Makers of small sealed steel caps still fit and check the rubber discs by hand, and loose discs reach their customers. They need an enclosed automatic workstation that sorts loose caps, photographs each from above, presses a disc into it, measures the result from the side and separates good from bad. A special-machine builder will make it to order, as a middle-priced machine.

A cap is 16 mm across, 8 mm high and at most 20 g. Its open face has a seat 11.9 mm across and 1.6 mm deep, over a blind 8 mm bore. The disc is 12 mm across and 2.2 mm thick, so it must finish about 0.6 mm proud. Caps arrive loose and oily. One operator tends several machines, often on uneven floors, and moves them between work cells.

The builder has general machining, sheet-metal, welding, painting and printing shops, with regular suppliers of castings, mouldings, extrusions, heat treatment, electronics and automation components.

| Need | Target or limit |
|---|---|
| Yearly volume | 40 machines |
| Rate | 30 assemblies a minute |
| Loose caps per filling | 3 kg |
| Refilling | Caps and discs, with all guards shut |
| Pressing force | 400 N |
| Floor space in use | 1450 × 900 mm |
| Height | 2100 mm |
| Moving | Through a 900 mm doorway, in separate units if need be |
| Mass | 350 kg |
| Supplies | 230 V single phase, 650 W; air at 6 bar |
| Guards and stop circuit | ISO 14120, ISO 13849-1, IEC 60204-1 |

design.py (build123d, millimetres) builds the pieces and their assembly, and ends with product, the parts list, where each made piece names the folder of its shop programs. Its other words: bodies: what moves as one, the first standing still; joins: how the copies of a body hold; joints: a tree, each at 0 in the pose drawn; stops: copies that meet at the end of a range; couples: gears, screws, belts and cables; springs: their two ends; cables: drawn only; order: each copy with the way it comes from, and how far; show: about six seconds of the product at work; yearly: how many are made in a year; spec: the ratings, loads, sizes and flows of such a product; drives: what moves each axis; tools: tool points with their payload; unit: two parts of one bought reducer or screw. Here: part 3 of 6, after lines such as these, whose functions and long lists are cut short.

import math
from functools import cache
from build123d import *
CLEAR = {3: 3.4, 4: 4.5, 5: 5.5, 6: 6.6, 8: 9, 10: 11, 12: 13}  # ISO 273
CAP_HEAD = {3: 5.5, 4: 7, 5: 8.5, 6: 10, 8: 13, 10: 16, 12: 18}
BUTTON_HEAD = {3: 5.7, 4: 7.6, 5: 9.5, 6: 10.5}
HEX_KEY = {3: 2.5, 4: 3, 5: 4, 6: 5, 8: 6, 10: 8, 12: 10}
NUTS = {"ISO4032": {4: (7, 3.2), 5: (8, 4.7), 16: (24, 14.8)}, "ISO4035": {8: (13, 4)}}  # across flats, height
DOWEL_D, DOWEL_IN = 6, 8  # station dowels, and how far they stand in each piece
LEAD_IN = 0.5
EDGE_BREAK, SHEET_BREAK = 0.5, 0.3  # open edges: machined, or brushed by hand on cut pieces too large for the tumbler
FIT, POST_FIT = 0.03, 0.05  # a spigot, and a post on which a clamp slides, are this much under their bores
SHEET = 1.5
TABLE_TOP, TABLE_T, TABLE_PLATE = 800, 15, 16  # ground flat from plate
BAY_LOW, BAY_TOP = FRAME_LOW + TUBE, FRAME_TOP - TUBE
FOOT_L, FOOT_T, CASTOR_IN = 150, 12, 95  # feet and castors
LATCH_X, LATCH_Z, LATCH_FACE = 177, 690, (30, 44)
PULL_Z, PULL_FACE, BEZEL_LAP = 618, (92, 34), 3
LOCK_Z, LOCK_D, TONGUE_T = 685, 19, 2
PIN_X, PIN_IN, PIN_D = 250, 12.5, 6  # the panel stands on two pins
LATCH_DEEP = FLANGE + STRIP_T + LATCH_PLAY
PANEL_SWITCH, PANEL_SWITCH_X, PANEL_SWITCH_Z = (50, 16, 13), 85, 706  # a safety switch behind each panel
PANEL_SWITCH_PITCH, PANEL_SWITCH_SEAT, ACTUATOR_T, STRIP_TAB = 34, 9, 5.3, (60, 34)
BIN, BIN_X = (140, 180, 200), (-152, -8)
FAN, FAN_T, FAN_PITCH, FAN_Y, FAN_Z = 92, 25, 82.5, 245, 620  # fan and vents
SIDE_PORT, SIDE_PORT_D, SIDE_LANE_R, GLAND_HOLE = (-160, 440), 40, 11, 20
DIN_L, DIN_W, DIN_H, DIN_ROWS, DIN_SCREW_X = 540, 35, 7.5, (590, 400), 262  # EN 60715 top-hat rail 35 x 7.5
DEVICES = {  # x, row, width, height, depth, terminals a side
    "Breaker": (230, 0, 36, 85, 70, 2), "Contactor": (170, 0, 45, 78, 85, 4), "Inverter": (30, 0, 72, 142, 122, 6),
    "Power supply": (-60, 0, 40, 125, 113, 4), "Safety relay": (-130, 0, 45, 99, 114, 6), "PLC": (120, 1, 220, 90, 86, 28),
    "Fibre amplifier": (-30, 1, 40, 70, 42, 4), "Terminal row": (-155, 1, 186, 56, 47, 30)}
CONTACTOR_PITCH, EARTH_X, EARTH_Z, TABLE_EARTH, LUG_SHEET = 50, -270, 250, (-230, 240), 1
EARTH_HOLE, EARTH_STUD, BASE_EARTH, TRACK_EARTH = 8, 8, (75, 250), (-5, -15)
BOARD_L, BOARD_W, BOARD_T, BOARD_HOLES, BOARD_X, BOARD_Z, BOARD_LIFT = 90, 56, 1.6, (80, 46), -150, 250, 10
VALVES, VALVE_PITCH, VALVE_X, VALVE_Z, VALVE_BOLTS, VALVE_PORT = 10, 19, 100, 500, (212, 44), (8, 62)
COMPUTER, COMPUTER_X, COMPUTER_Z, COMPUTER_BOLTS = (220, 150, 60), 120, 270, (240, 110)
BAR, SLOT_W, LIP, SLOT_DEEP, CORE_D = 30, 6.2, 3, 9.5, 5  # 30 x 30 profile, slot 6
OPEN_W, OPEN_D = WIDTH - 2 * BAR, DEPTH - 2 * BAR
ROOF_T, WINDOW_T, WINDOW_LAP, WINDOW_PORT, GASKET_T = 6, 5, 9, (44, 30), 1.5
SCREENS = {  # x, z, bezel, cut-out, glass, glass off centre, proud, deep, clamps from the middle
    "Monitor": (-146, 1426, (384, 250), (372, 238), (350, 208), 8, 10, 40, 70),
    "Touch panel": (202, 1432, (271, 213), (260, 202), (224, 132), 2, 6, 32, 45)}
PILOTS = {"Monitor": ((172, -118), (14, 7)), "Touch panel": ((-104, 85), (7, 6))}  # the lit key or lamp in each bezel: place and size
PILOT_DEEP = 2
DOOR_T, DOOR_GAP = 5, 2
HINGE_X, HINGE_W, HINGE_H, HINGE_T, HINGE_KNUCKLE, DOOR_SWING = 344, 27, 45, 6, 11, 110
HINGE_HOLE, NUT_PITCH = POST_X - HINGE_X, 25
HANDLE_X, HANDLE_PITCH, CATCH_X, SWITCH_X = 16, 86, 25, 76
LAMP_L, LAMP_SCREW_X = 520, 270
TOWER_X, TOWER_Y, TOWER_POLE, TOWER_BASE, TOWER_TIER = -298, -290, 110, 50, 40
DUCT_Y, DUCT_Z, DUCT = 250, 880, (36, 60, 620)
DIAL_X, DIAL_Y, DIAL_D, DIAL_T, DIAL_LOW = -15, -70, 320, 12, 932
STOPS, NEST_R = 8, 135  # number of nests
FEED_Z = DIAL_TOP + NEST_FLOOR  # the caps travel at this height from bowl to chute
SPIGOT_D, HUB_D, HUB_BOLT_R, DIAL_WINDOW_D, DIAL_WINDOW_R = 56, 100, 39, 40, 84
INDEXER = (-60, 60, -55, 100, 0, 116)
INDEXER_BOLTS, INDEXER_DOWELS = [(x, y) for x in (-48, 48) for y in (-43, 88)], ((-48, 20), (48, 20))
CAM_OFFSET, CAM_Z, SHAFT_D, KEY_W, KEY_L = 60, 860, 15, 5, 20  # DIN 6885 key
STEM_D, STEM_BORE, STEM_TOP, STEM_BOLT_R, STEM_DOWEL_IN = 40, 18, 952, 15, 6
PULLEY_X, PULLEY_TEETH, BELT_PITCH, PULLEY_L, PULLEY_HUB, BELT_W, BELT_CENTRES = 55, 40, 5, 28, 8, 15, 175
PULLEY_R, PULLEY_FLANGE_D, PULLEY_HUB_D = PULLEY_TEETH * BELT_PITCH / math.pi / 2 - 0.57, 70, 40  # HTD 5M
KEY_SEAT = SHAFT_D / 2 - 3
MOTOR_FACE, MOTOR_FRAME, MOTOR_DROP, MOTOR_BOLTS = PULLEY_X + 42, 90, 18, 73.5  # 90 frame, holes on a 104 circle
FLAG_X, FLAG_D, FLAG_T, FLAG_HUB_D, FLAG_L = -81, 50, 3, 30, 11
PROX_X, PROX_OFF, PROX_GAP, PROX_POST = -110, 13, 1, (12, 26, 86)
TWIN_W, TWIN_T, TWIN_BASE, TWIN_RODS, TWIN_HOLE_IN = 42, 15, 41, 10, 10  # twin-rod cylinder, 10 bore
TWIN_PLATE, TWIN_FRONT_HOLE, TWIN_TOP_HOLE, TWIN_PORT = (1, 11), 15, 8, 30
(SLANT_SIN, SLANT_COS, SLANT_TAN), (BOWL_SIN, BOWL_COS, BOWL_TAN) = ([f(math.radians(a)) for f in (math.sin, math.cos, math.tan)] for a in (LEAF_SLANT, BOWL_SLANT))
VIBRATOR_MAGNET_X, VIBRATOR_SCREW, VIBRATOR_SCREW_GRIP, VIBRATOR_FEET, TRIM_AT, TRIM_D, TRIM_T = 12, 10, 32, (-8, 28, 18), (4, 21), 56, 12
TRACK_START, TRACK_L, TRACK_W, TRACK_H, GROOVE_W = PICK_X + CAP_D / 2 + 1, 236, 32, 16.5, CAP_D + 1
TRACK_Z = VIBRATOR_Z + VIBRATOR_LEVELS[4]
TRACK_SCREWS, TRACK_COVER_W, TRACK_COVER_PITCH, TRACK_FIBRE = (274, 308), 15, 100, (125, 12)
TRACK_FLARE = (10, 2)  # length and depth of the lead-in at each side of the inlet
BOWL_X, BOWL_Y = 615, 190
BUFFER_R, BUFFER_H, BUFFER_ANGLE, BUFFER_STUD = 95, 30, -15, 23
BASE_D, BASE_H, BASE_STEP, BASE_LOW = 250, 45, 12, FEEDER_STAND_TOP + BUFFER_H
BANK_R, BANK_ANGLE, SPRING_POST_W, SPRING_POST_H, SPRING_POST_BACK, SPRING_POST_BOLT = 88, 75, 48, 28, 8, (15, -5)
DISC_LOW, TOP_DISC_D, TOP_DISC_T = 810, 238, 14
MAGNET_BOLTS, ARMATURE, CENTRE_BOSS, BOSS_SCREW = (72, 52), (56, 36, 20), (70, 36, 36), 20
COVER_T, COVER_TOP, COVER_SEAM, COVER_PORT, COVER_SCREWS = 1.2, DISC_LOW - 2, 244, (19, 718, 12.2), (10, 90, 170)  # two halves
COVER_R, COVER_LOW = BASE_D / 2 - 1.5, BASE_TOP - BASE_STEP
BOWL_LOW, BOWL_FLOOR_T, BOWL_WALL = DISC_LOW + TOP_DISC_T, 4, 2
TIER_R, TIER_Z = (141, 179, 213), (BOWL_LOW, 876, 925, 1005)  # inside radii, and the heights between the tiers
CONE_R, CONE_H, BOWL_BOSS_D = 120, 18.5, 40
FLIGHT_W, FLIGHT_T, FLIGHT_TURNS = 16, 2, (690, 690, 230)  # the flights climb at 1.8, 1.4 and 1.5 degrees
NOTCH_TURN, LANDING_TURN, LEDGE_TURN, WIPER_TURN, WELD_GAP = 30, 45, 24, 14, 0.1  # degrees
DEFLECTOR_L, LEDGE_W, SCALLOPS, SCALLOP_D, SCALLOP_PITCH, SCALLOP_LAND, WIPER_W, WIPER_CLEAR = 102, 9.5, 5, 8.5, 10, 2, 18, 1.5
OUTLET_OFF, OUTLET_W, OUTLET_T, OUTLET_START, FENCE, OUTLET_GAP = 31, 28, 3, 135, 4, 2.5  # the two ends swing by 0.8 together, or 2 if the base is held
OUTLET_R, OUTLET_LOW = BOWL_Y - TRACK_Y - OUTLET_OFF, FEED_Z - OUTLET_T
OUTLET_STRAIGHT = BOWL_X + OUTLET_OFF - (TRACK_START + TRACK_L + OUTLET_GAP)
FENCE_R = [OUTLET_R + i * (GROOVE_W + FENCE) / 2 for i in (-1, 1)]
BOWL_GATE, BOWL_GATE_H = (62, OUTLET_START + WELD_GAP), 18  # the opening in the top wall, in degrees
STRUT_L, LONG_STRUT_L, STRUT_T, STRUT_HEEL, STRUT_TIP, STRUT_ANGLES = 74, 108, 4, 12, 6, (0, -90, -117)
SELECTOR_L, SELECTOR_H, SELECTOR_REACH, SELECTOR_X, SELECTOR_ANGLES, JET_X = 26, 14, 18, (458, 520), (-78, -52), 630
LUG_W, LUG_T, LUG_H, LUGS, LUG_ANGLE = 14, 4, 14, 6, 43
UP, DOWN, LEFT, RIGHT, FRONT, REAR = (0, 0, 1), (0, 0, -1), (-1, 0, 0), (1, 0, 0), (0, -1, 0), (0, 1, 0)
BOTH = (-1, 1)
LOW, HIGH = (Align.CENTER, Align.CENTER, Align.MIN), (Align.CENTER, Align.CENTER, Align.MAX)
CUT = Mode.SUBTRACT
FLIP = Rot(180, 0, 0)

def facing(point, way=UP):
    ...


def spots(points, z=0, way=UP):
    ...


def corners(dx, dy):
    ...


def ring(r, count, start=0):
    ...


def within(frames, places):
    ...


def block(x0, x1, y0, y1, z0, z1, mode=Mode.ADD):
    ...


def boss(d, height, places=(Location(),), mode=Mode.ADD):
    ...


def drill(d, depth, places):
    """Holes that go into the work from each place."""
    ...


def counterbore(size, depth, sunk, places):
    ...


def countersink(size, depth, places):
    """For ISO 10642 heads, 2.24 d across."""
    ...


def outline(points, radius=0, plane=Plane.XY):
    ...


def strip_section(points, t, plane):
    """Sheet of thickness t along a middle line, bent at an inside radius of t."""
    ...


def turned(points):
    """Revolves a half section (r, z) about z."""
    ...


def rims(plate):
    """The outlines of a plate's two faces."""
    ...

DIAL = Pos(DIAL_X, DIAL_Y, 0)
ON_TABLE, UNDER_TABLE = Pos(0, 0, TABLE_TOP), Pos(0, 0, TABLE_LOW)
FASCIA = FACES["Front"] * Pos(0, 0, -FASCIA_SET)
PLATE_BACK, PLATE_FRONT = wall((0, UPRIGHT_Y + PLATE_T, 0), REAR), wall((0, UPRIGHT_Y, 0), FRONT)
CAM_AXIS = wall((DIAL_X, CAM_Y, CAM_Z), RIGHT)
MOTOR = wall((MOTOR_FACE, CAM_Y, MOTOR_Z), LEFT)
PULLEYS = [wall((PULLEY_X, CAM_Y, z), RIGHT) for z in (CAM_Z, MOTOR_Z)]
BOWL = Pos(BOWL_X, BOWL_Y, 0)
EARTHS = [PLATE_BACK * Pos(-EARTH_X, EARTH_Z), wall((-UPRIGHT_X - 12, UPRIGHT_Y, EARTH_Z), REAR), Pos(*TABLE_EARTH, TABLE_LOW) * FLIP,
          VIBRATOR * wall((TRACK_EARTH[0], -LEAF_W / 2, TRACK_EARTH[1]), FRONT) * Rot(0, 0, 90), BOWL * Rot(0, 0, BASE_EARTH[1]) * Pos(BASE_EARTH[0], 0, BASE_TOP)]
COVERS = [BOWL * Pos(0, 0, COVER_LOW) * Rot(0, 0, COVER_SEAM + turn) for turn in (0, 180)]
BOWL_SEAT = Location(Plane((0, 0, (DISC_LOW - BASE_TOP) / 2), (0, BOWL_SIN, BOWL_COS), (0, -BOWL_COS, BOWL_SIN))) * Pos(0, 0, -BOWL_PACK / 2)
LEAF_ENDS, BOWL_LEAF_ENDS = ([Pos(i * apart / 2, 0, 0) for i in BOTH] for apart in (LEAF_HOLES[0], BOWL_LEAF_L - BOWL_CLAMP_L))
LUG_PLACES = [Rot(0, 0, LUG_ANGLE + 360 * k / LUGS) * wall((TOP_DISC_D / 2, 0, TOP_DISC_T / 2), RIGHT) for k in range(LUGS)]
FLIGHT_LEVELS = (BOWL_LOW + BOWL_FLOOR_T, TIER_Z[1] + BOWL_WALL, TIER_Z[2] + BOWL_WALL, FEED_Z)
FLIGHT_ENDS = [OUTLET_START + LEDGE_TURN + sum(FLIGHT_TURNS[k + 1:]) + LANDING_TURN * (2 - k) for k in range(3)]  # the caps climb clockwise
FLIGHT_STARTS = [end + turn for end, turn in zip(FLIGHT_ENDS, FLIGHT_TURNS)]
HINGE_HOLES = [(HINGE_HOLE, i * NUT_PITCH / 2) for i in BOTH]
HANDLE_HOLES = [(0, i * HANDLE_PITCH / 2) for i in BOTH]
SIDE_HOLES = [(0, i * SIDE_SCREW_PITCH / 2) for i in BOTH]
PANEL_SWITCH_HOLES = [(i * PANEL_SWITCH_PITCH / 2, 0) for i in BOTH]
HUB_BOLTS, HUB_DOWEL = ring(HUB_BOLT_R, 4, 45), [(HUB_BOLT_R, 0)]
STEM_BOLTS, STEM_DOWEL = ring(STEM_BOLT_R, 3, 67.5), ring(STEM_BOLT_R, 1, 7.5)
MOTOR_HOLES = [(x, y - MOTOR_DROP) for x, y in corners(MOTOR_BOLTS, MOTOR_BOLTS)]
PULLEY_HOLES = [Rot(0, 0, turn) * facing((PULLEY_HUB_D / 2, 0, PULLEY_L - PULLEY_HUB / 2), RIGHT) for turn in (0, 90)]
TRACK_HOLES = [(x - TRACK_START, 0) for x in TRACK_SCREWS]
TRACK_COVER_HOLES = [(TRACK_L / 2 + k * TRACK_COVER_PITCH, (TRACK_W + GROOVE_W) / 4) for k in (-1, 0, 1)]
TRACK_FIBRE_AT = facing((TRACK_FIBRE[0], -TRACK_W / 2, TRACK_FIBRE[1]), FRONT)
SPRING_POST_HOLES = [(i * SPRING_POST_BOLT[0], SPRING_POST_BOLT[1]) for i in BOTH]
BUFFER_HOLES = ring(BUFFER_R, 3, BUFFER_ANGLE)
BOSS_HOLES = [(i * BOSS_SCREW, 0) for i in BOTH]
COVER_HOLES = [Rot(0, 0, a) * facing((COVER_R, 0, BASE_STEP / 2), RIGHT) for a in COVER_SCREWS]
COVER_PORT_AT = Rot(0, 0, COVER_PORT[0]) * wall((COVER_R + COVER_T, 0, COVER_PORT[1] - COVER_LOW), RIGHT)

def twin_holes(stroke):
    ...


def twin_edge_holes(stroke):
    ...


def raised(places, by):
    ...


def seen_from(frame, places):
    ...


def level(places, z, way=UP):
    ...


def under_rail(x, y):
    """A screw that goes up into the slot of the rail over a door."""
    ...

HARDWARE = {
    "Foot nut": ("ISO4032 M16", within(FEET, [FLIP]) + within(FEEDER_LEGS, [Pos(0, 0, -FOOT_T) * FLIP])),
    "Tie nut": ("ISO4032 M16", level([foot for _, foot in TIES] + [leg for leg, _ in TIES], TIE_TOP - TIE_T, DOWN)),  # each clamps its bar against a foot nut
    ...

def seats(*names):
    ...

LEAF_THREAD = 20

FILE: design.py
@cache
def make_trim_weight():
    with BuildPart() as weight:
        boss(TRIM_D, TRIM_T)
        chamfer(weight.edges().filter_by(GeomType.CIRCLE), 2 * LEAD_IN)
        drill(CLEAR[8], TRIM_T, spots([(0, 0)], TRIM_T))
    return weight.part


@cache
def make_track():
    floor, flank = FEED_Z - TRACK_Z, [(0, GROOVE_W / 2), (TRACK_L - TRACK_FLARE[0], GROOVE_W / 2), (TRACK_L, GROOVE_W / 2 + TRACK_FLARE[1])]
    with BuildPart() as track:
        block(0, TRACK_L, -TRACK_W / 2, TRACK_W / 2, 0, TRACK_H)
        extrude(outline([(x, -y) for x, y in flank] + flank[::-1], plane=Plane.XY.offset(floor)), amount=TRACK_H, dir=UP, mode=CUT)
        countersink(4, floor, spots(TRACK_HOLES, floor))
        drill(3, 10, spots(TRACK_COVER_HOLES, TRACK_H))
        drill(4, (TRACK_W - GROOVE_W) / 2, [TRACK_FIBRE_AT])
    return track.part


@cache
def make_track_cover():
    with BuildPart() as cover:
        block(6, TRACK_L - 6, TRACK_W / 2 + 1 - TRACK_COVER_W, TRACK_W / 2 + 1, 0, SHEET)
        fillet(cover.edges().filter_by(Axis.Z), 2)
        drill(CLEAR[3], SHEET, spots(TRACK_COVER_HOLES, SHEET))
    return cover.part


# ================================================================ bowl drive and bowl
COVER_PLAY = 0.3
STEP_R = COVER_R - COVER_PLAY / 2
BASE_SECTION = [(0, 0), (BASE_D / 2 - 2, 0), (BASE_D / 2, 2), (BASE_D / 2, BASE_H - BASE_STEP - EDGE_BREAK), (BASE_D / 2 - EDGE_BREAK, BASE_H - BASE_STEP),
                (STEP_R, BASE_H - BASE_STEP), (STEP_R, BASE_H - 2 * LEAD_IN), (STEP_R - 2 * LEAD_IN, BASE_H), (0, BASE_H)]


@cache
def make_feeder_base():
    frame = BOWL * Pos(0, 0, BASE_LOW)
    with BuildPart() as base:
        turned(BASE_SECTION)
        drill(CLEAR[8], BASE_H, level(seen_from(frame, seats("Base post screw")), 0, DOWN))
        drill(8, BUFFER_STUD + 5, spots(BUFFER_HOLES, 0, DOWN))
        drill(4, EARTH_HOLE, seen_from(frame, EARTHS[4:]))
        drill(6, 20, spots(corners(*MAGNET_BOLTS), BASE_H))
        drill(4, 11, seen_from(frame, within(COVERS, COVER_HOLES)))
    return base.part


@cache
def make_spring_post():
    _, y, z = BOWL_SEAT.position
    toe = y - z * BOWL_TAN
    side = [(toe, 0), (SPRING_POST_BACK, 0), (SPRING_POST_BACK, SPRING_POST_H), (toe + SPRING_POST_H * BOWL_TAN, SPRING_POST_H)]
    with BuildPart() as post:
        extrude(outline(side, plane=Plane.YZ), amount=SPRING_POST_W / 2, both=True)
        drill(10, LEAF_THREAD, [BOWL_SEAT * BOWL_LEAF_ENDS[0]])
        drill(8, 20, spots(SPRING_POST_HOLES, 0, DOWN))
    return post.part


@cache
def make_top_disc():
    with BuildPart() as disc:
        boss(TOP_DISC_D, TOP_DISC_T)
        counterbore(8, TOP_DISC_T, 8.5, level(seen_from(BOWL, seats("Disc post screw")), TOP_DISC_T))
        counterbore(6, TOP_DISC_T, 6.5, spots(BOSS_HOLES, TOP_DISC_T))
        drill(CLEAR[12], TOP_DISC_T, spots([(0, 0)], TOP_DISC_T))
        drill(5, 14, LUG_PLACES)
    return disc.part


@cache
def make_centre_boss():
    with BuildPart() as centre:
        Box(*CENTRE_BOSS, align=HIGH)
        drill(12, CENTRE_BOSS[2], spots([(0, 0)]))
        drill(CLEAR[6], CENTRE_BOSS[2], spots(BOSS_HOLES))
    return centre.part


SEAM_GAP = 0.3  # the drive cover's two halves stand this many degrees apart


def shell(r, t, height, turn=360, gap=0):
    with BuildSketch(Plane.XZ.rotated((0, 0, gap / 2))) as section:
        with Locations((r, 0)):
            Rectangle(t, height, align=Align.MIN)
    revolve(section.sketch, Axis.Z, turn - gap)


@cache
def make_rear_drive_cover():
    """Comes off sideways, so that the magnet's gap is set with the bowl in place."""
    with BuildPart() as cover:
        shell(COVER_R, COVER_T, COVER_TOP - COVER_LOW, 180, SEAM_GAP)
        chamfer(cover.faces().sort_by(SortBy.AREA)[-1].edges(), SHEET_BREAK)
        drill(CLEAR[4], 2 * COVER_T, raised(COVER_HOLES, COVER_T))
    return cover.part


@cache
def make_drive_cover():
    with BuildPart() as cover:
        add(make_rear_drive_cover())
        drill(COVER_PORT[2], 2 * COVER_T, [COVER_PORT_AT])
    return cover.part


def sector(inner, outer, start, turn):
    with BuildSketch() as face:
        with BuildLine():
            near, far = [CenterArc((0, 0), r, start % 360, turn) for r in (inner, outer)]
            for end in (0, 1):
                Line(near @ end, far @ end)
        make_face()
    return face.sketch


def tier_floor(tier, inner, t):
    """The tier's flight starts flush in a notch at its rim; a landing at its inner edge takes the caps from the flight below."""
    with BuildPart() as plate:
        with BuildSketch():
            Circle(TIER_R[tier])
            Circle(inner, mode=CUT)
            add(sector(TIER_R[tier] - FLIGHT_W - 0.3, TIER_R[tier] + 1, FLIGHT_STARTS[tier] + 2 * WELD_GAP - NOTCH_TURN, NOTCH_TURN), mode=CUT)
            if tier:
                edge, lap = inner - FLIGHT_W - FENCE, inner + 2
                with Locations(Rot(0, 0, FLIGHT_ENDS[tier - 1]) * Pos(edge, 0)):
                    Rectangle(lap - edge, math.sqrt(lap ** 2 - edge ** 2), align=(Align.MIN, Align.MAX))
        extrude(amount=t)
    return plate.part


@cache
def make_bowl_floor():
    return tier_floor(0, CLEAR[12] / 2, BOWL_FLOOR_T)


@cache
def step_blank(tier):
    return tier_floor(tier, TIER_R[tier - 1], BOWL_WALL)


def tier_step(tier):
    """A hand meets its inner edge in the bowl, and its notch from below: both are broken."""
    with BuildPart() as step:
        add(step_blank(tier))
        chamfer(step.faces().sort_by(Axis.Z)[-1].inner_wires()[0].edges(), SHEET_BREAK)
        chamfer(step.faces().sort_by(Axis.Z)[0].outer_wire().edges().sort_by(SortBy.LENGTH)[:-1], SHEET_BREAK)
    return step.part


@cache
def make_lower_step():
    return tier_step(1)


@cache
def make_upper_step():
    return tier_step(2)


@cache
def make_deflector():
    """Leads the caps across a landing, out to the next flight."""
    with BuildPart() as bar:
        Box(FENCE, FENCE, DEFLECTOR_L, align=LOW)
    return bar.part


@cache
def make_wiper():
    """Pushes off the top flight what stands on edge or rides on another cap."""
    tip, (x, y) = TIER_R[2] - WIPER_W, ring(TIER_R[2], 1, WIPER_TURN)[0]
    with BuildPart() as wiper:
        with BuildSketch():
            with BuildLine():
                CenterArc((0, 0), TIER_R[2], 0, WIPER_TURN)
                Polyline((x, y), (tip, 0), (TIER_R[2], 0))
            make_face()
        extrude(amount=FLIGHT_T, dir=UP)
    return wiper.part


@cache
def make_scallop_ledge():
    """A cap on its closed face always lies on two teeth; one on its rim takes a tooth into its bore and tips back onto the step."""
    r = TIER_R[2] - SCALLOP_LAND - SCALLOP_D / 2
    pitch = math.degrees(SCALLOP_PITCH / r)
    with BuildPart() as ledge:
        with BuildSketch():
            add(sector(TIER_R[2] - LEDGE_W, TIER_R[2], WELD_GAP, LEDGE_TURN - WELD_GAP))
            with PolarLocations(r, SCALLOPS, (LEDGE_TURN - (SCALLOPS - 1) * pitch) / 2, SCALLOPS * pitch):
                Circle(SCALLOP_D / 2, mode=CUT)
        extrude(amount=FLIGHT_T, dir=DOWN)
    return ledge.part


def tier_wall(tier):
    with BuildPart() as tier_shell:
        shell(TIER_R[tier], BOWL_WALL, TIER_Z[tier + 1] - TIER_Z[tier])
        chamfer(tier_shell.faces().sort_by(Axis.Z)[0].outer_wire().edges(), SHEET_BREAK)
    return tier_shell.part


@cache
def make_lower_wall():
    return tier_wall(0)


@cache
def make_middle_wall():
    return tier_wall(1)


@cache
def make_upper_wall():
    with BuildPart() as upper:
        add(tier_wall(2))
        chamfer(upper.faces().sort_by(Axis.Z)[-1].edges(), SHEET_BREAK)  # the rim over which the caps are poured
        with BuildSketch(Plane.XZ.rotated((0, 0, BOWL_GATE[0]))):  # the outer track leaves here
            with Locations((TIER_R[2] - 1, OUTLET_LOW - TIER_Z[2])):
                Rectangle(BOWL_WALL + 2, BOWL_GATE_H, align=Align.MIN)
        revolve(axis=Axis.Z, revolution_arc=BOWL_GATE[1] - BOWL_GATE[0], mode=CUT)
    return upper.part


CONE_INSIDE = [(0, 0), (BOWL_BOSS_D / 2 + 2, 0), (CONE_R, CONE_H)]


@cache
def make_bowl_cone():
    """Sheds the caps toward the wall. Drawn mouth up, as it is spun."""
    (_, _), (knee, _), (rim, rise) = CONE_INSIDE
    slope = math.atan2(rise, rim - knee)
    with BuildPart() as cone:
        turned([*CONE_INSIDE, (rim + SHEET * math.sin(slope), rise - SHEET * math.cos(slope)), (knee + SHEET * math.tan(slope / 2), -SHEET), (0, -SHEET)])
        drill(CLEAR[12], SHEET, spots([(0, 0)]))
    return cone.part


@cache
def make_bowl_boss():
    with BuildPart() as spacer:
        boss(BOWL_BOSS_D, CONE_H)
        chamfer(spacer.edges().filter_by(GeomType.CIRCLE), LEAD_IN)
        drill(CLEAR[12], CONE_H, spots([(0, 0)], CONE_H))
    return spacer.part


def flight_helix(tier):
    """Radius, pitch and turn of the strip on which the caps climb a tier, clockwise."""
    rise = FLIGHT_LEVELS[tier + 1] - FLIGHT_LEVELS[tier]
    return TIER_R[tier] - FLIGHT_W / 2, rise * 360 / FLIGHT_TURNS[tier], FLIGHT_TURNS[tier]


def flight(tier):
    radius, pitch, turn = flight_helix(tier)
    with BuildPart() as strip:
        with BuildLine():
            path = Helix(pitch, pitch * turn / 360, radius, lefthand=True)
        with BuildSketch(Plane(origin=path @ 0, x_dir=RIGHT, z_dir=path % 0)):
            Rectangle(FLIGHT_W, FLIGHT_T)
        sweep(path=path, is_frenet=True)
    return strip.part


@cache
def make_lower_flight():
    return flight(0)


@cache
def make_middle_flight():
    return flight(1)


@cache
def make_upper_flight():
    return flight(2)


JET_AT = (JET_X - BOWL_X - OUTLET_OFF, -OUTLET_R)


def outlet_band(radius, width):
    with BuildSketch() as band:
        with BuildLine():
            CenterArc((0, 0), radius, -90, 90 + OUTLET_START)
            Line((0, -radius), (-OUTLET_STRAIGHT, -radius))
        trace(line_width=width)
    return band.sketch


@cache
def outer_track_blank():
    with BuildPart() as track:
        extrude(outlet_band(OUTLET_R, OUTLET_W), amount=OUTLET_T, dir=UP)
        drill(5, OUTLET_T, spots([JET_AT], OUTLET_T))  # an air jet blows grit from under the caps
    return track.part


@cache
def make_outer_track():
    """Its two ends stay square, as the caps run over them."""
    with BuildPart() as track:
        add(outer_track_blank())
        chamfer([edge for edge in rims(track) if edge.length > 2 * OUTLET_W], SHEET_BREAK)
    return track.part


def fence(radius):
    with BuildPart() as bar:
        extrude(outlet_band(radius, FENCE), amount=FENCE, dir=UP)
    return bar.part


@cache
def make_inner_fence():
    return fence(FENCE_R[0])


@cache
def make_outer_fence():
    return fence(FENCE_R[1])


def strut(length):
    """Stands on edge under the outer track, with a heel that reaches under the upper step."""
    back, step = TIER_R[1] - TIER_R[2], TIER_Z[2] - OUTLET_LOW
    with BuildPart() as gusset:
        extrude(outline([(0, 0), (0, step), (back, step), (back, step - STRUT_HEEL), (0, step - STRUT_HEEL), (length, -STRUT_TIP), (length, 0)]), amount=STRUT_T / 2, both=True)
    return gusset.part


@cache
def make_strut():
    return strut(STRUT_L)


@cache
def make_long_strut():
    return strut(LONG_STRUT_L)


@cache
def make_selector():
    """Keeps the queue from climbing out of the groove."""
    with BuildPart() as selector:
        extrude(strip_section([(SHEET / 2, 0), (SHEET / 2, SELECTOR_H), (-SELECTOR_REACH, SELECTOR_H)], SHEET, Plane.XZ), amount=SELECTOR_L / 2, both=True)
    return selector.part


@cache
def make_rim_lug():
    with BuildPart() as lug:
        Box(LUG_W, LUG_H, LUG_T, align=LOW)
        fillet(lug.edges().filter_by(Axis.Z).group_by(Axis.Y)[0], 3)
        drill(CLEAR[5], LUG_T, spots([(0, 0)], LUG_T))
    return lug.part


# ================================================================ bought: fasteners
def hex_socket(af, depth, z):
    with BuildSketch(Plane.XY.offset(z)) as socket:
        RegularPolygon(af / 2, 6, major_radius=False)
    extrude(socket.sketch, amount=-depth, mode=CUT)


def hexagon(af, height, z=0):
    with BuildSketch(Plane.XY.offset(z)) as flats:
        RegularPolygon(af / 2, 6, major_radius=False)
    extrude(flats.sketch, amount=height)


@cache
def make_fastener(standard):
    kind, size = standard.split()
    d, length = (*map(int, size.lstrip("M").split("x")), 0)[:2]
    r, tip = d / 2, min(0.12 * d, 0.6)
    shank = [(0, -length), (r - tip, -length), (r, tip - length)]
    with BuildPart() as part:
        if kind == "ISO4762":
            turned(shank + [(r, 0), (CAP_HEAD[d] / 2, 0), (CAP_HEAD[d] / 2, 0.9 * d), (CAP_HEAD[d] / 2 - 0.1 * d, d), (0, d)])
            hex_socket(HEX_KEY[d], 0.55 * d, d)
        elif kind == "ISO7380":
            head = BUTTON_HEAD[d] / 2
            turned(shank + [(r, 0), (head, 0), (head, 0.08 * d), (0.8 * head, 0.33 * d), (0.45 * head, 0.55 * d), (0, 0.55 * d)])
            hex_socket(0.62 * d, 0.35 * d, 0.55 * d)
        elif kind == "ISO10642":
            turned(shank + [(r, -0.62 * d), (1.12 * d, 0), (0, 0)])
            hex_socket(0.62 * d, 0.4 * d, 0)
        elif kind == "ISO4026":
            turned(shank + [(r, 0), (0, 0)])
            hex_socket(r, r, 0)
        elif kind in NUTS:
            hexagon(*NUTS[kind][d])
            boss(d, NUTS[kind][d][1], mode=CUT)
        else:
            boss(d, length)
            chamfer(part.edges().filter_by(GeomType.CIRCLE), 0.1 * d if kind == "ISO2338" else 0.1)
    return part.part


def fasteners(name):
    standard, places = HARDWARE[name]
    return [at * make_fastener(standard) for at in places]


NUT_BAR_W, NUT_BAR_T = 10, 4
NUT_BAR_HOLES = spots([(i * NUT_PITCH / 2, 0) for i in BOTH])


@cache
def make_slot_nut():
    with BuildPart() as nut:
        Box(16, NUT_BAR_W, NUT_BAR_T, align=HIGH)
        drill(5, NUT_BAR_T, spots([(0, 0)]))
    return nut.part


@cache
def make_nut_bar():
    with BuildPart() as bar:
        Box(NUT_PITCH + 15, NUT_BAR_W, NUT_BAR_T, align=HIGH)
        drill(5, NUT_BAR_T, NUT_BAR_HOLES)
    return bar.part


def ring_nut(d, af, height):
    with BuildPart() as nut:
        hexagon(af, height, -height)
        drill(d, height, spots([(0, 0)]))
    return nut.part


@cache
def make_washer(size):
    bore, outside, t = size
    with BuildPart() as washer:
        boss(outside, t)
        boss(bore, t, mode=CUT)
    return washer.part


@cache
def make_key():
    with BuildPart() as key:
        extrude(key_section(), amount=KEY_W)
    return key.part


def key_section(plane=Plane.XY):
    with BuildSketch(plane) as section:
        SlotOverall(KEY_L, KEY_W)
    return section.sketch


KEYS = within(PULLEYS, [Location(Plane((KEY_SEAT, 0, PULLEY_L / 2), UP, RIGHT))])


def keyway(frame, key):
    extrude(key_section(Plane(frame.inverse() * key)), amount=KEY_W, mode=CUT)


# ================================================================ bought: cabinet fittings
FOOT_STUD = {"cabinet": 130, "stand": 200}


def levelling_foot(height):
    with BuildPart() as foot:
        turned([(0, 0), (40, 0), (40, 6), (16, 18), (12, 24), (0, 24)])
        hexagon(19, 10, 24)
        boss(16, height - 34, spots([(0, 0)], 34))
    return foot.part


@cache
def make_cabinet_foot():
    return levelling_foot(FOOT_STUD["cabinet"])


@cache
def make_stand_jack():
    return levelling_foot(FOOT_STUD["stand"])


CASTOR_AXLE = facing((14, 0, -50), REAR)


@cache
def make_castor_fork():
    with BuildPart() as fork:
        boss(12, FOOT_T - 1)
        boss(44, 14, [FLIP])
        for i in BOTH:
            extrude(outline([(-16, -10), (16, -10), (24, -58), (6, -58)], 3, Plane.XZ.offset(i * 14)), amount=1, both=True)
        with Locations(CASTOR_AXLE):
            Cylinder(4, 34)
    return fork.part


@cache
def make_castor_wheel():
    with BuildPart() as wheel:
        with Locations(CASTOR_AXLE):
            Cylinder(31, 24)
            fillet(wheel.edges().filter_by(GeomType.CIRCLE), 4)
            Cylinder(4, 24, mode=CUT)
    return wheel.part


@cache
def make_panel_pin():
    with BuildPart() as pin:
        boss(PIN_D, 5)
        chamfer(pin.edges().group_by(Axis.Z)[-1], 1.5)
    return pin.part


def clip_in_case(face, deep):
    """A bezel, a body that fills the cut-out, and a barb at each side."""
    w, h = face[0] - 2 * BEZEL_LAP - 0.2, face[1] - 2 * BEZEL_LAP - 0.2
    with BuildSketch() as bezel:
        RectangleRounded(*face, 2)
    extrude(bezel.sketch, amount=2)
    Box(w, h, deep, align=HIGH)
    for i in BOTH:
        extrude(outline([(i * w / 2, -SHEET), (i * (w / 2 + 0.6), -SHEET), (i * w / 2, -SHEET - 4)], plane=Plane.XZ), amount=5, both=True)


@cache
def make_latch_case():
    with BuildPart() as case:
        clip_in_case(LATCH_FACE, LATCH_DEEP)
        block(-9, 9, -14, 4, -12, 2, CUT)  # a finger slides it down
    return case.part


@cache
def make_latch_bolt():
    with BuildPart() as bolt:
        block(-7, 7, -12, BAY_TOP - LATCH_Z, -LATCH_DEEP - 5, -LATCH_DEEP)
    return bolt.part


@cache
def make_recessed_pull():
    with BuildPart() as pull:
        clip_in_case(PULL_FACE, 20)
        block(-40, 40, -11, 8, -18, 2, CUT)
        block(-40, 40, 0, 12, -18, -3, CUT)
    return pull.part


@cache
def make_lock_barrel():
    with BuildPart() as lock:
        turned([(0, -LATCH_DEEP), (LOCK_D / 2, -LATCH_DEEP), (LOCK_D / 2, 0), (12, 0), (12, 2), (9, 4), (7, 4), (7, 3), (0, 3)])
        block(-1, 1, -4.5, 4.5, -8, 4, CUT)
        drill(4, 8, spots([(0, 0)], -LATCH_DEEP, DOWN))
    return lock.part


@cache
def make_lock_nut():
    return ring_nut(LOCK_D, 23, 4)


@cache
def make_lock_tongue():
    with BuildPart() as tongue:
        extrude(outline([(-8, -8), (8, -8), (8, BAY_TOP - LOCK_Z - 2), (-8, BAY_TOP - LOCK_Z - 2)], 5, Plane.XY.offset(-LATCH_DEEP)), amount=TONGUE_T, dir=DOWN)
        drill(CLEAR[4], TONGUE_T, spots([(0, 0)], -LATCH_DEEP))
    return tongue.part


@cache
def make_panel_switch():
    with BuildPart() as switch:
        Box(*PANEL_SWITCH, align=LOW)
        fillet(switch.edges().filter_by(Axis.Z), 2)
        counterbore(4, PANEL_SWITCH[2], PANEL_SWITCH[2] - PANEL_SWITCH_SEAT, spots(PANEL_SWITCH_HOLES, PANEL_SWITCH[2]))
    return switch.part


@cache
def make_panel_actuator():
    """The switch's magnet holds it, and with it the unlatched panel, until a hand pulls."""
    with BuildPart() as actuator:
        Box(*PANEL_SWITCH[:2], ACTUATOR_T, align=HIGH)
        fillet(actuator.edges().filter_by(Axis.Z), 2)
    return actuator.part


@cache
def make_bin():
    with BuildPart() as box:
        with BuildSketch():
            RectangleRounded(*BIN[:2], 10)
        extrude(amount=BIN[2])
        with BuildSketch(Plane.XY.offset(2.5)):
            RectangleRounded(BIN[0] - 5, BIN[1] - 5, 7.5)
        extrude(amount=BIN[2], mode=CUT)
    return box.part


@cache
def make_fan():
    with BuildPart() as fan:
        with BuildSketch():
            RectangleRounded(FAN, FAN, 5)
            Circle(FAN / 2 - 2, mode=CUT)
            Circle(17)
            with PolarLocations(30, 7):
                Rectangle(30, 3, rotation=12)
        extrude(amount=-FAN_T)
        drill(4, FAN_T, spots(corners(FAN_PITCH, FAN_PITCH)))
    return fan.part


def grommet(hole, panel):
    r = hole / 2
    with BuildPart() as ring_:
        turned([(r - 2, 2), (r + 2, 2), (r + 3, 0), (r, 0), (r, -panel), (r + 0.7, -panel), (r - 0.5, -panel - 3), (r - 2, -panel - 3)])
    return ring_.part


@cache
def make_side_grommet():
    with BuildPart() as entry:
        add(grommet(SIDE_PORT_D, SHEET))
        boss(SIDE_PORT_D - 3, 2)
        drill(8, 2, spots(ring(SIDE_LANE_R, 6), 2))  # each membrane grips its cable
    return entry.part


@cache
def make_table_grommet(hole):
    return grommet(hole, TABLE_T)


@cache
def make_gasket():
    """Drawn as thick as it is free; the window squeezes it by a fifth."""
    wall_x, face = SLOT_W / 2, SLOT_W / 2 - GASKET_T
    with BuildPart() as gasket:
        extrude(outline([(face, 2), (face, -2 * LIP), (face + 0.8, -2 * LIP), (wall_x + 0.6, -LIP), (wall_x, -LIP), (wall_x, 0), (wall_x + 3, 0), (wall_x + 1, 2)]), amount=OPEN_D / 2 - 1, both=True)
    return gasket.part


GLAND_D, GLAND_THREAD, GLAND_H, GLAND_NUT = 12, 7, 21, (18, 5)
GLAND = COVERS[0] * COVER_PORT_AT
GLAND_WALL = COVER_T + COVER_R - math.sqrt(COVER_R ** 2 - GLAND_NUT[0] ** 2 / 3)  # the nut's corners bear inside the round cover


@cache
def make_cover_gland():
    with BuildPart() as gland:
        boss(GLAND_D, GLAND_THREAD + GLAND_H - 8, spots([(0, 0)], -GLAND_THREAD))
        hexagon(15, 5)
        hexagon(15, 7, 6)
        turned([(0, 13), (7.2, 13), (7.2, 16), (5, GLAND_H), (0, GLAND_H)])
        drill(6, GLAND_THREAD + GLAND_H, spots([(0, 0)], GLAND_H))
    return gland.part


@cache
def make_gland_nut():
    return ring_nut(GLAND_D, *GLAND_NUT)


ISOLATOR, FEEDER_BOX, AIR_UNIT = (64, 84, 56), (64, 146, 74), (40, 66, 10)
AIR_AXIS = AIR_UNIT[2] + 18
ISOLATOR_IN, AIR_SWITCH, AIR_SWITCH_L = facing((8, -ISOLATOR[1] / 2, 20), FRONT), facing((-20, 13, AIR_AXIS), LEFT), 18


def side_case(size, r):
    with BuildSketch() as face:
        RectangleRounded(*size[:2], r)
    extrude(face.sketch, amount=size[2])
    drill(4, 9, spots(SIDE_HOLES, 0, DOWN))


@cache
def make_isolator():
    with BuildPart() as case:
        side_case(ISOLATOR, 5)
        boss(GLAND_HOLE - 1, 14, [FLIP, ISOLATOR_IN])  # cord glands
    return case.part


@cache
def make_isolator_knob():
    with BuildPart() as knob:
        boss(44, 4, spots([(0, 0)], ISOLATOR[2]))
        block(-5, 5, -20, 20, ISOLATOR[2], ISOLATOR[2] + 14)
    return knob.part


@cache
def make_feeder_controller():
    with BuildPart() as case:
        side_case(FEEDER_BOX, 3)
        boss(16, 6, spots([(-15, -30), (15, -30)], FEEDER_BOX[2]))
        block(-22, 22, 25, 50, FEEDER_BOX[2] - 1, FEEDER_BOX[2], CUT)
    return case.part


@cache
def make_air_unit():
    with BuildPart() as unit:
        side_case(AIR_UNIT, 3)
        block(-20, 20, -20, 20, AIR_UNIT[2], AIR_AXIS + 18)
        boss(28, 50, [facing((0, 20, AIR_AXIS), REAR)])  # regulator knob
        boss(34, 60, [facing((0, -20, AIR_AXIS), FRONT)])  # filter bowl
        boss(38, 8, spots([(0, 0)], AIR_AXIS + 18))  # gauge
        boss(12, AIR_SWITCH_L, [AIR_SWITCH])  # pressure switch
        boss(12, 22, [facing((20, 0, AIR_AXIS), RIGHT)])  # coupling for the works' air line
    return unit.part


# ================================================================ bought: switchgear
@cache
def make_din_rail():
    half = [(DIN_W / 2, DIN_H), (12.5, DIN_H), (12.5, 1)], [(13.5, 0), (13.5, DIN_H - 1), (DIN_W / 2, DIN_H - 1)]
    with BuildPart() as rail:
        shape = half[0] + [(-y, z) for y, z in half[0][::-1] + half[1][::-1]] + half[1]
        extrude(outline(shape, plane=Plane.YZ), amount=DIN_L / 2, both=True)
        drill(CLEAR[4], 1, spots([(i * DIN_SCREW_X, 0) for i in BOTH], 1))
    return rail.part


TERMINAL_Z = 22


@cache
def make_din_device(name):
    """A case that clips over the rail, with a row of terminals above and below."""
    _, _, w, h, deep, poles = DEVICES[name]
    half = [(0, DIN_H), (DIN_W / 2 + 0.1, DIN_H), (DIN_W / 2 + 0.1, DIN_H - 1), (DIN_W / 2 - 0.6, DIN_H - 1), (DIN_W / 2 + 0.1, 3), (h / 2, 3),
            (h / 2, 0.72 * deep), (h / 2 - 14, 0.72 * deep), (h / 2 - 14, deep)]
    with BuildPart() as device:
        extrude(outline(half[1:] + [(-y, z) for y, z in half[:0:-1]], plane=Plane.YZ), amount=w / 2, both=True)
        with Locations((0, 0, 0.72 * deep)), GridLocations(w / poles, h - 14, poles, 2):
            Box(min(w / poles - 2, 6), 6, 5, mode=CUT)
        block(4 - w / 2, w / 2 - 4, 18 - h / 2, h / 2 - 18, deep - 1, deep, CUT)
    return device.part


def on_rail(name, shift=0):
    x, row, *_ = DEVICES[name]
    return PLATE_BACK * Pos(-x - shift, DIN_ROWS[row])


@cache
def make_standoff():
    with BuildPart() as standoff:
        hexagon(5.5, BOARD_LIFT)
        boss(3, 5, [FLIP])
        drill(3, 7, spots([(0, 0)], BOARD_LIFT))
    return standoff.part


LUG_BARREL = facing((0, 18, 2), REAR)


@cache
def make_earth_lug():
    with BuildPart() as lug:
        boss(8, LUG_SHEET)
        block(-2, 2, 0, 10, 0, LUG_SHEET)
        block(-2, 2, 9, LUG_BARREL.position.Y, 0, 4)
        boss(4.3, LUG_SHEET, mode=CUT)
    return lug.part


@cache
def make_earth_stud():
    with BuildPart() as stud_:
        boss(9, LUG_SHEET)
        boss(4, EARTH_STUD)
    return stud_.part


PLUG = facing((640, 450, 18), RIGHT)


@cache
def make_mains_plug():
    with BuildPart() as plug:
        turned([(0, 0), (6, 0), (8, 20), (18, 34), (18, 56), (0, 56)])
        boss(4.8, 19, spots([(i * 9.5, 0) for i in BOTH], 56))  # CEE 7/7
    return plug.part


def valve_port(valve, side):
    return facing(((valve - (VALVES - 1) / 2) * VALVE_PITCH, side * VALVE_PORT[0], VALVE_PORT[1]))


@cache
def make_valve_bank():
    with BuildPart() as bank:
        Box(VALVE_BOLTS[0] + 12, 60, 25, align=LOW)
        with Locations((0, 12, 25)), GridLocations(VALVE_PITCH, 0, VALVES, 1):
            Box(VALVE_PITCH - 1, 84, 27, align=LOW)
        boss(10, 10, raised([valve_port(k, side) for k in range(VALVES) for side in BOTH], -10))
        drill(CLEAR[4], 25, spots(corners(*VALVE_BOLTS), 25))
    return bank.part


@cache
def make_computer():
    with BuildPart() as computer:
        Box(*COMPUTER, align=LOW)
        Box(COMPUTER_BOLTS[0] + 16, COMPUTER_BOLTS[1] + 16, 2, align=LOW)
        with Locations((0, 0, COMPUTER[2])), GridLocations(12, 0, 17, 1):
            Box(7, COMPUTER[1], 24, mode=CUT)
        drill(CLEAR[4], 2, spots(corners(*COMPUTER_BOLTS), 2))
    return computer.part


# ================================================================ bought: header and doors
def screen_place(name):
    return FASCIA * Pos(*SCREENS[name][:2])


CLAMP_BACK = 19


def clamp_places(name):
    _, _, _, (_, high), *_, apart = SCREENS[name]
    return [Rot(0, 0, turn) * Pos(i * apart, high / 2 - 0.5, -CLAMP_BACK) for turn in (0, 180) for i in BOTH]


def pilot_outline(name):
    (at, size), (*_, proud, _, _) = PILOTS[name], SCREENS[name]
    with BuildSketch(Plane.XY.offset(proud - PILOT_DEEP)) as lens:
        with Locations(at):
            SlotOverall(*size)
    return lens.sketch


@cache
def make_screen_case(name):
    _, _, bezel, cut_out, glass, off, proud, deep, _ = SCREENS[name]
    with BuildPart() as case:
        with BuildSketch():
            RectangleRounded(*bezel, 6)
        extrude(amount=proud)
        fillet(case.edges().group_by(Axis.Z)[-1], 2)
        Box(cut_out[0] - 1, cut_out[1] - 1, deep, align=HIGH)
        with Locations((0, off, proud)):
            Box(glass[0] + 3, glass[1] + 3, 2, align=HIGH, mode=CUT)
        with Locations(*clamp_places(name)):
            Box(10, 8, 6, mode=CUT)
        extrude(pilot_outline(name), amount=PILOT_DEEP, mode=CUT)
    return case.part


@cache
def make_pilot(name):
    with BuildPart() as pilot:
        extrude(pilot_outline(name), amount=PILOT_DEEP + 0.5)
    return pilot.part


@cache
def make_screen_glass(name):
    *_, glass, off, proud, _, _ = SCREENS[name]
    with BuildPart() as pane:
        with Locations((0, off, proud - 2)):
            Box(*glass, 1, align=LOW)
    return pane.part

@cache
def make_screen_clamp():
    with BuildPart() as clamp:
        block(-9, 9, 0, 10, -5, 5)
        Box(10, 8, 6)  # hooks into the case
        boss(4, CLAMP_BACK - SHEET, spots([(0, 6)]))
    return clamp.part


SCREEN_CLAMPS = [at for name in SCREENS for at in within([screen_place(name)], clamp_places(name))]
BUTTON_D, BUTTON_NECK, BUTTON_DEEP = 22, 14, 47


@cache
def make_button_bezel():
    with BuildPart() as bezel:
        turned([(0, -BUTTON_NECK), (BUTTON_D / 2, -BUTTON_NECK), (BUTTON_D / 2, 0), (14.8, 0), (14.8, 9), (13.5, 11), (12, 11), (12, 4), (0, 4)])
    return bezel.part


@cache
def make_button_cap():
    with BuildPart() as cap:
        boss(23.8, 8, spots([(0, 0)], 4))
        fillet(cap.edges().group_by(Axis.Z)[-1], 1.5)
    return cap.part


@cache
def make_mushroom():
    with BuildPart() as head:
        boss(40, 16, spots([(0, 0)], 18))
        fillet(head.edges().group_by(Axis.Z)[-1], 8)
        boss(23.8, 14, spots([(0, 0)], 4))
        drill(16, 0.8, spots([(0, 0)], 34))
    return head.part


@cache
def make_button_contacts():
    with BuildPart() as contacts:
        boss(29, BUTTON_NECK + 4, [Pos(0, 0, -SHEET) * FLIP])
        with Locations(*[(i * 5.2, 0, -BUTTON_NECK - 4) for i in BOTH]):
            Box(10, 34, BUTTON_DEEP - BUTTON_NECK - 4, align=HIGH)
        drill(BUTTON_D, BUTTON_NECK + 1, spots([(0, 0)]))
    return contacts.part


KNUCKLE = facing((0, 0, HINGE_T), REAR)


def hinge_leaf(side):
    clear = HINGE_KNUCKLE / 2 + 0.2
    extrude(outline([(side * x, y) for x, y in ((clear, -HINGE_H / 2), (HINGE_W, -HINGE_H / 2), (HINGE_W, HINGE_H / 2), (clear, HINGE_H / 2))], 2), amount=HINGE_T, dir=UP)
    countersink(5, HINGE_T, spots([(side * x, y) for x, y in HINGE_HOLES], HINGE_T))


@cache
def make_hinge_fixed_leaf():
    swing = math.radians(DOOR_SWING)
    with BuildPart() as leaf:
        hinge_leaf(1)
        stop = [(0, HINGE_T), (HINGE_HOLE - 6, HINGE_T), (-8 * math.cos(swing), HINGE_T + 8 * math.sin(swing))]
        for i in BOTH:
            extrude(outline(stop, plane=Plane.XZ.offset(i * HINGE_H * 3 / 8)), amount=HINGE_H / 8 - 0.2, both=True)
            block(0, HINGE_KNUCKLE, i * (HINGE_H / 4 + 0.1), i * HINGE_H / 2, 0.5, HINGE_T)
            boss(HINGE_KNUCKLE, HINGE_H / 4 - 0.1, [facing((0, i * (HINGE_H / 4 + 0.1), HINGE_T), (0, i, 0))])
        with Locations(KNUCKLE):
            Cylinder(2.5, HINGE_H)
        countersink(5, HINGE_T, spots(HINGE_HOLES, HINGE_T))
    return leaf.part


@cache
def make_hinge_door_leaf():
    with BuildPart() as leaf:
        hinge_leaf(-1)
        block(-HINGE_KNUCKLE + 1, 0, -HINGE_H / 4, HINGE_H / 4, 0.5, HINGE_T)
        with Locations(KNUCKLE):
            Cylinder(HINGE_KNUCKLE / 2, HINGE_H / 2)
            Cylinder(2.55, HINGE_H, mode=CUT)
    return leaf.part


@cache
def make_handle():
    half = HANDLE_PITCH / 2 + 9
    with BuildPart() as handle:
        extrude(outline([(-half, 0), (18 - half, 0), (22 - half, 22), (half - 22, 22), (half - 18, 0), (half, 0), (half, 14), (half - 14, 31), (14 - half, 31), (-half, 14)], 2, Plane.YZ), amount=9, both=True)
        counterbore(5, 31, 25, spots(HANDLE_HOLES, 31))
    return handle.part


CLIP_T = 1


@cache
def make_catch():
    with BuildPart() as catch:
        block(-15, 15, -18, 0, -BAR + 6, -DOOR_T - CLIP_T)
        fillet(catch.edges().filter_by(Axis.Z).group_by(Axis.Y)[0], 3)
        counterbore(5, 18, 6, [under_rail(0, -18)])
    return catch.part


@cache
def make_strike():
    """Clips over the door's edge."""
    with BuildPart() as strike:
        block(-15, 15, -24, CLIP_T - DOOR_GAP, -DOOR_T - CLIP_T, CLIP_T)
        block(-15, 15, -24, -DOOR_GAP, -DOOR_T, 0, CUT)
    return strike.part


@cache
def make_door_switch():
    with BuildPart() as switch:
        block(-25, 25, -16, 0, -BAR / 2 - 7, -BAR / 2 + 7)
        counterbore(5, 16, 4, [under_rail(i * NUT_PITCH / 2, -16) for i in BOTH])
        drill(10, 4, [under_rail(i * NUT_PITCH / 2, -16) for i in BOTH])
    return switch.part


@cache
def make_switch_magnet():
    with BuildPart() as magnet:
        block(-22, 22, -26, -5, -DOOR_T - 2.5, -DOOR_T)
    return magnet.part


@cache
def make_lamp():
    with BuildPart() as lamp:
        Box(LAMP_L, 24, 14, align=LOW)
        fillet(lamp.edges().filter_by(Axis.X).group_by(Axis.Z)[-1], 8)
        Box(2 * LAMP_SCREW_X + 14, 16, 2, align=LOW)
        drill(CLEAR[5], 2, spots([(i * LAMP_SCREW_X, 0) for i in BOTH], 2))
    return lamp.part


TOWER_D, TOWER_THREAD, TOWER_LAMPS = 50, 18, TOWER_POLE + TOWER_BASE


@cache
def make_tower_pole():
    with BuildPart() as pole:
        turned([(0, -TOWER_THREAD), (10, -TOWER_THREAD), (10, 0), (24, 0), (24, 6), (14, 14), (14, TOWER_POLE), (TOWER_D / 2, TOWER_POLE + 12), (TOWER_D / 2, TOWER_LAMPS), (0, TOWER_LAMPS)])
    return pole.part


@cache
def make_tower_lamp():
    with BuildPart() as lamp:
        boss(TOWER_D, TOWER_TIER)
        chamfer(lamp.edges().filter_by(GeomType.CIRCLE), 1.5)
    return lamp.part


@cache
def make_tower_nut():
    return ring_nut(20, 26, 6)


@cache
def make_duct():
    with BuildPart() as duct:
        Box(*DUCT, align=LOW)
        Box(DUCT[0] - 3, DUCT[1] - 3, DUCT[2], align=LOW, mode=CUT)
    return duct.part


# ================================================================ bought: cam indexer and gear motor
CAM_LEVEL, TURRET_D, TURRET_TOP, FOLLOWER_R = CAM_Z - TABLE_TOP, 50, DIAL_LOW - TABLE_TOP, 38
TURRET_BEARING, TURRET_BEARING_Z = (TURRET_D, 72, 15), (20, 90)  # taper rollers 32910
CAM_BEARING, CAM_BEARING_X, CAM_COVER = (20, 47, 15), 41, 5  # taper rollers 30204
TURRET_SEAL, CAM_SEAL = (TURRET_D, 65, 8), (20, 32, 7)
CAM_ENDS = [facing((0, CAM_OFFSET, CAM_LEVEL), (i, 0, 0)) for i in BOTH]


@cache
def make_indexer_housing():
    x0, x1, y0, y1, _, top = INDEXER
    with BuildPart() as housing:
        block(*INDEXER)
        fillet(housing.edges().filter_by(Axis.Z), 4)
        boss(94, 4, spots([(0, 0)], top))
        boss(66, x1 + CAM_COVER, CAM_ENDS)
        boss(7, CAM_COVER + 3, within(CAM_ENDS, spots(ring(27, 4, 45), x1 - 1)))  # the covers' screw heads
        block(-CAM_BEARING_X, CAM_BEARING_X, y0 + 10, y1 - 8, TURRET_BEARING_Z[0] + TURRET_BEARING[2], TURRET_BEARING_Z[1], CUT)  # oil bath
        block(-28, 28, TURRET_BEARING[1] / 2 + 4, y1 - 8, 22, top - 14, CUT)
        boss(TURRET_BEARING[1], TURRET_BEARING_Z[1] + TURRET_BEARING[2] - TURRET_BEARING_Z[0], spots([(0, 0)], TURRET_BEARING_Z[0]), CUT)
        boss(TURRET_SEAL[1], top, spots([(0, 0)], TURRET_BEARING_Z[0] - 2), CUT)
        boss(CAM_BEARING[1], CAM_BEARING_X + CAM_BEARING[2], CAM_ENDS, CUT)
        boss(CAM_SEAL[1], x1 + CAM_COVER, CAM_ENDS, CUT)
        boss(STEM_D - FIT, STEM_TOP - TABLE_TOP)  # the fixed stem, inside the turret
        boss(STEM_BORE, STEM_TOP - TABLE_TOP, mode=CUT)
        drill(4, 10, spots(STEM_BOLTS, STEM_TOP - TABLE_TOP))
        drill(4, STEM_DOWEL_IN, spots(STEM_DOWEL, STEM_TOP - TABLE_TOP))
        drill(8, 18, spots(INDEXER_BOLTS, 0, DOWN))
        drill(DOWEL_D, DOWEL_IN + 2, spots(INDEXER_DOWELS, 0, DOWN))
    return housing.part


@cache
def make_turret():
    r, bore, low, flange = TURRET_D / 2, STEM_D / 2 + 0.5, TURRET_BEARING_Z[0], INDEXER[5] + 4.5
    with BuildPart() as turret:
        turned([(bore, low), (r, low), (r, low + TURRET_BEARING[2]), (r + 4, low + TURRET_BEARING[2]), (r + 4, TURRET_BEARING_Z[1]), (r, TURRET_BEARING_Z[1]), (r, flange), (HUB_D / 2, flange),
                (HUB_D / 2, TURRET_TOP), ((SPIGOT_D - FIT) / 2, TURRET_TOP), ((SPIGOT_D - FIT) / 2, TURRET_TOP + 7), (SPIGOT_D / 2 - 1, TURRET_TOP + 8), (bore, TURRET_TOP + 8)])
        boss(14, FOLLOWER_R - r - 2, [Rot(0, 0, 360 * (k + 0.5) / STOPS) * facing((r + 2, 0, CAM_LEVEL), RIGHT) for k in range(STOPS)])  # needle followers
        drill(6, TURRET_TOP - flange, spots(HUB_BOLTS, TURRET_TOP))
        drill(DOWEL_D, DOWEL_IN + 1, spots(HUB_DOWEL, TURRET_TOP))
    return turret.part


@cache
def make_cam_shaft():
    """Its shoulder keeps the pulley 3 off the cover's screws."""
    reach, half, journal, end = FOLLOWER_R + 1, 22, CAM_BEARING[0] / 2, INDEXER[1] + CAM_COVER
    left, shoulder, right = FLAG_X - FLAG_L - DIAL_X, PULLEY_X - DIAL_X, PULLEY_X + PULLEY_L - DIAL_X
    rim = CAM_OFFSET - math.sqrt(reach ** 2 - half ** 2)
    with BuildPart() as shaft:
        with BuildSketch(Plane.XZ):
            with BuildLine():
                ThreePointArc((rim, -half), (CAM_OFFSET - reach, 0), (rim, half))
                Polyline((rim, half), (13, half), (13, CAM_BEARING_X), (journal, CAM_BEARING_X), (journal, shoulder), (SHAFT_D / 2, shoulder), (SHAFT_D / 2, right), (0, right), (0, left),
                         (SHAFT_D / 2, left), (SHAFT_D / 2, -end), (journal, -end), (journal, -CAM_BEARING_X), (13, -CAM_BEARING_X), (13, -half), (rim, -half))
            make_face()
        revolve(axis=Axis.Z)
        keyway(CAM_AXIS, KEYS[0])
    return shaft.part


@cache
def make_race(size, inner):
    """The cone with its rollers, or the cup, of a taper roller bearing."""
    bore, outside, wide = size[0] / 2, size[1] / 2, size[2]
    small, large = bore + 0.55 * (outside - bore), bore + 0.8 * (outside - bore)
    with BuildPart() as race:
        turned([(bore, 0), (large, 0), (small, wide), (bore, wide)] if inner else [(outside, 0), (large + 0.04, 0), (small + 0.04, wide), (outside, wide)])
    return race.part


@cache
def make_lip_seal(size):
    bore, outside, wide = size[0] / 2 + 0.02, size[1] / 2, size[2]
    with BuildPart() as seal:
        turned([(outside, 0), (outside, wide), (bore + 1, wide), (bore, 1.5), (bore + 1.5, 0.5), (bore + 2.5, wide - 1.5), (outside - 1.5, wide - 1.5), (outside - 1.5, 0)])
    return seal.part


TURRET_RACES = [DIAL * Pos(0, 0, TABLE_TOP + TURRET_BEARING_Z[0] + TURRET_BEARING[2]) * FLIP, DIAL * Pos(0, 0, TABLE_TOP + TURRET_BEARING_Z[1])]
CAM_RACES = raised(within([DIAL * ON_TABLE], CAM_ENDS), CAM_BEARING_X)
GEARHEAD_L, MOTOR_L, BRAKE_L, MOTOR_BOX = 65, 128, 40, (110, 50, 26)
MOTOR_SHAFT = [(0, -22), (10, -22), (10, -10), (SHAFT_D / 2, -10)]


@cache
def make_gear_motor():
    with BuildPart() as motor:
        with BuildSketch():
            with Locations((0, -MOTOR_DROP)):
                RectangleRounded(MOTOR_FRAME, MOTOR_FRAME, 6)
        extrude(amount=-GEARHEAD_L - 10)
        boss(MOTOR_FRAME - 4, GEARHEAD_L + MOTOR_L, spots([(0, -MOTOR_DROP)], 0, DOWN))
        boss(MOTOR_FRAME - 1, BRAKE_L, spots([(0, -MOTOR_DROP)], -GEARHEAD_L - MOTOR_L, DOWN))
        with Locations((0, -MOTOR_DROP - MOTOR_FRAME / 2, -MOTOR_BOX[0])):
            Box(MOTOR_BOX[1], 2 * MOTOR_BOX[2], MOTOR_BOX[1])  # terminal box
        boss(34, 5)
        revolve(outline([(r and r + 0.05, z + 0.05 * (1 if z > -22 else -1)) for r, z in MOTOR_SHAFT] + [(SHAFT_D / 2 + 0.05, 5), (0, 5)], plane=Plane.XZ), Axis.Z, mode=CUT)
        drill(8, 18, spots(MOTOR_HOLES))
    return motor.part


@cache
def make_motor_shaft():
    tip = MOTOR_FACE - PULLEY_X
    with BuildPart() as shaft:
        turned(MOTOR_SHAFT + [(SHAFT_D / 2, tip - 1), (SHAFT_D / 2 - 1, tip), (0, tip)])
        keyway(MOTOR, KEYS[1])
    return shaft.part


@cache
def make_pulley():
    rim = PULLEY_L - PULLEY_HUB
    with BuildPart() as pulley:
        with BuildSketch():
            Circle(PULLEY_R)
            with PolarLocations(PULLEY_R - 0.6, PULLEY_TEETH):
                Circle(1.6, mode=CUT)
        extrude(amount=rim)
        boss(PULLEY_FLANGE_D, 1.5, spots([(0, 0)]) + spots([(0, 0)], rim - 1.5))
        boss(PULLEY_HUB_D, PULLEY_L)
        boss(SHAFT_D, PULLEY_L, mode=CUT)
        block(0, KEY_SEAT + KEY_W + 0.3, -KEY_W / 2, KEY_W / 2, 0, PULLEY_L, CUT)
        drill(5, PULLEY_HUB_D / 2 - 4, PULLEY_HOLES)
    return pulley.part


@cache
def make_belt():
    with BuildPart() as belt:
        with BuildSketch():
            SlotCenterToCenter(BELT_CENTRES, 2 * PULLEY_R + 3.4, rotation=90)
            SlotCenterToCenter(BELT_CENTRES, 2 * PULLEY_R, rotation=90, mode=CUT)
        extrude(amount=BELT_W / 2, both=True)
    return belt.part


PROX_TAIL, PROX_NOSE = 18, FLAG_X - FLAG_L - PROX_GAP - PROX_X + PROX_POST[0] / 2


@cache
def make_proximity_switch():
    with BuildPart() as switch:
        boss(8, PROX_TAIL + PROX_NOSE, spots([(0, 0)], -PROX_NOSE))
    return switch.part


FIBRE_HEAD = 8


@cache
def make_fibre_head():
    with BuildPart() as head:
        boss(4, 5.5, [FLIP])
        hexagon(7, 2.5)
        boss(3, FIBRE_HEAD)
    return head.part


# ================================================================ bought: cylinders and guides
def twin_ports(stroke):
    return [facing((x, TWIN_PORT, -4), DOWN) for x in (-6, 6 - TWIN_BASE - stroke)]


def elbow(stem, outlet):
    """A throttle valve: a stem in the port and a push-in outlet across it."""
    boss(9, 14, [stem])
    with Locations(outlet):
        Cylinder(4, 12, align=HIGH)


@cache
def make_twin_body(stroke):
    length, bores = TWIN_BASE + stroke, [facing((0, i * TWIN_RODS, TWIN_T / 2), RIGHT) for i in BOTH]
    with BuildPart() as body:
        block(-length, 0, -TWIN_W / 2, TWIN_W / 2, 0, TWIN_T)
        for port in twin_ports(stroke):
            elbow(facing((port.position.X, TWIN_W / 2, TWIN_T / 2), REAR), port)
        drill(6.1, length / 2, bores)
        drill(10, stroke + 10, raised(bores, stroke + 16 - length))
        counterbore(4, TWIN_T, 4.5, spots(twin_holes(stroke), TWIN_T))
        drill(4, 5.5, twin_edge_holes(stroke))
    return body.part
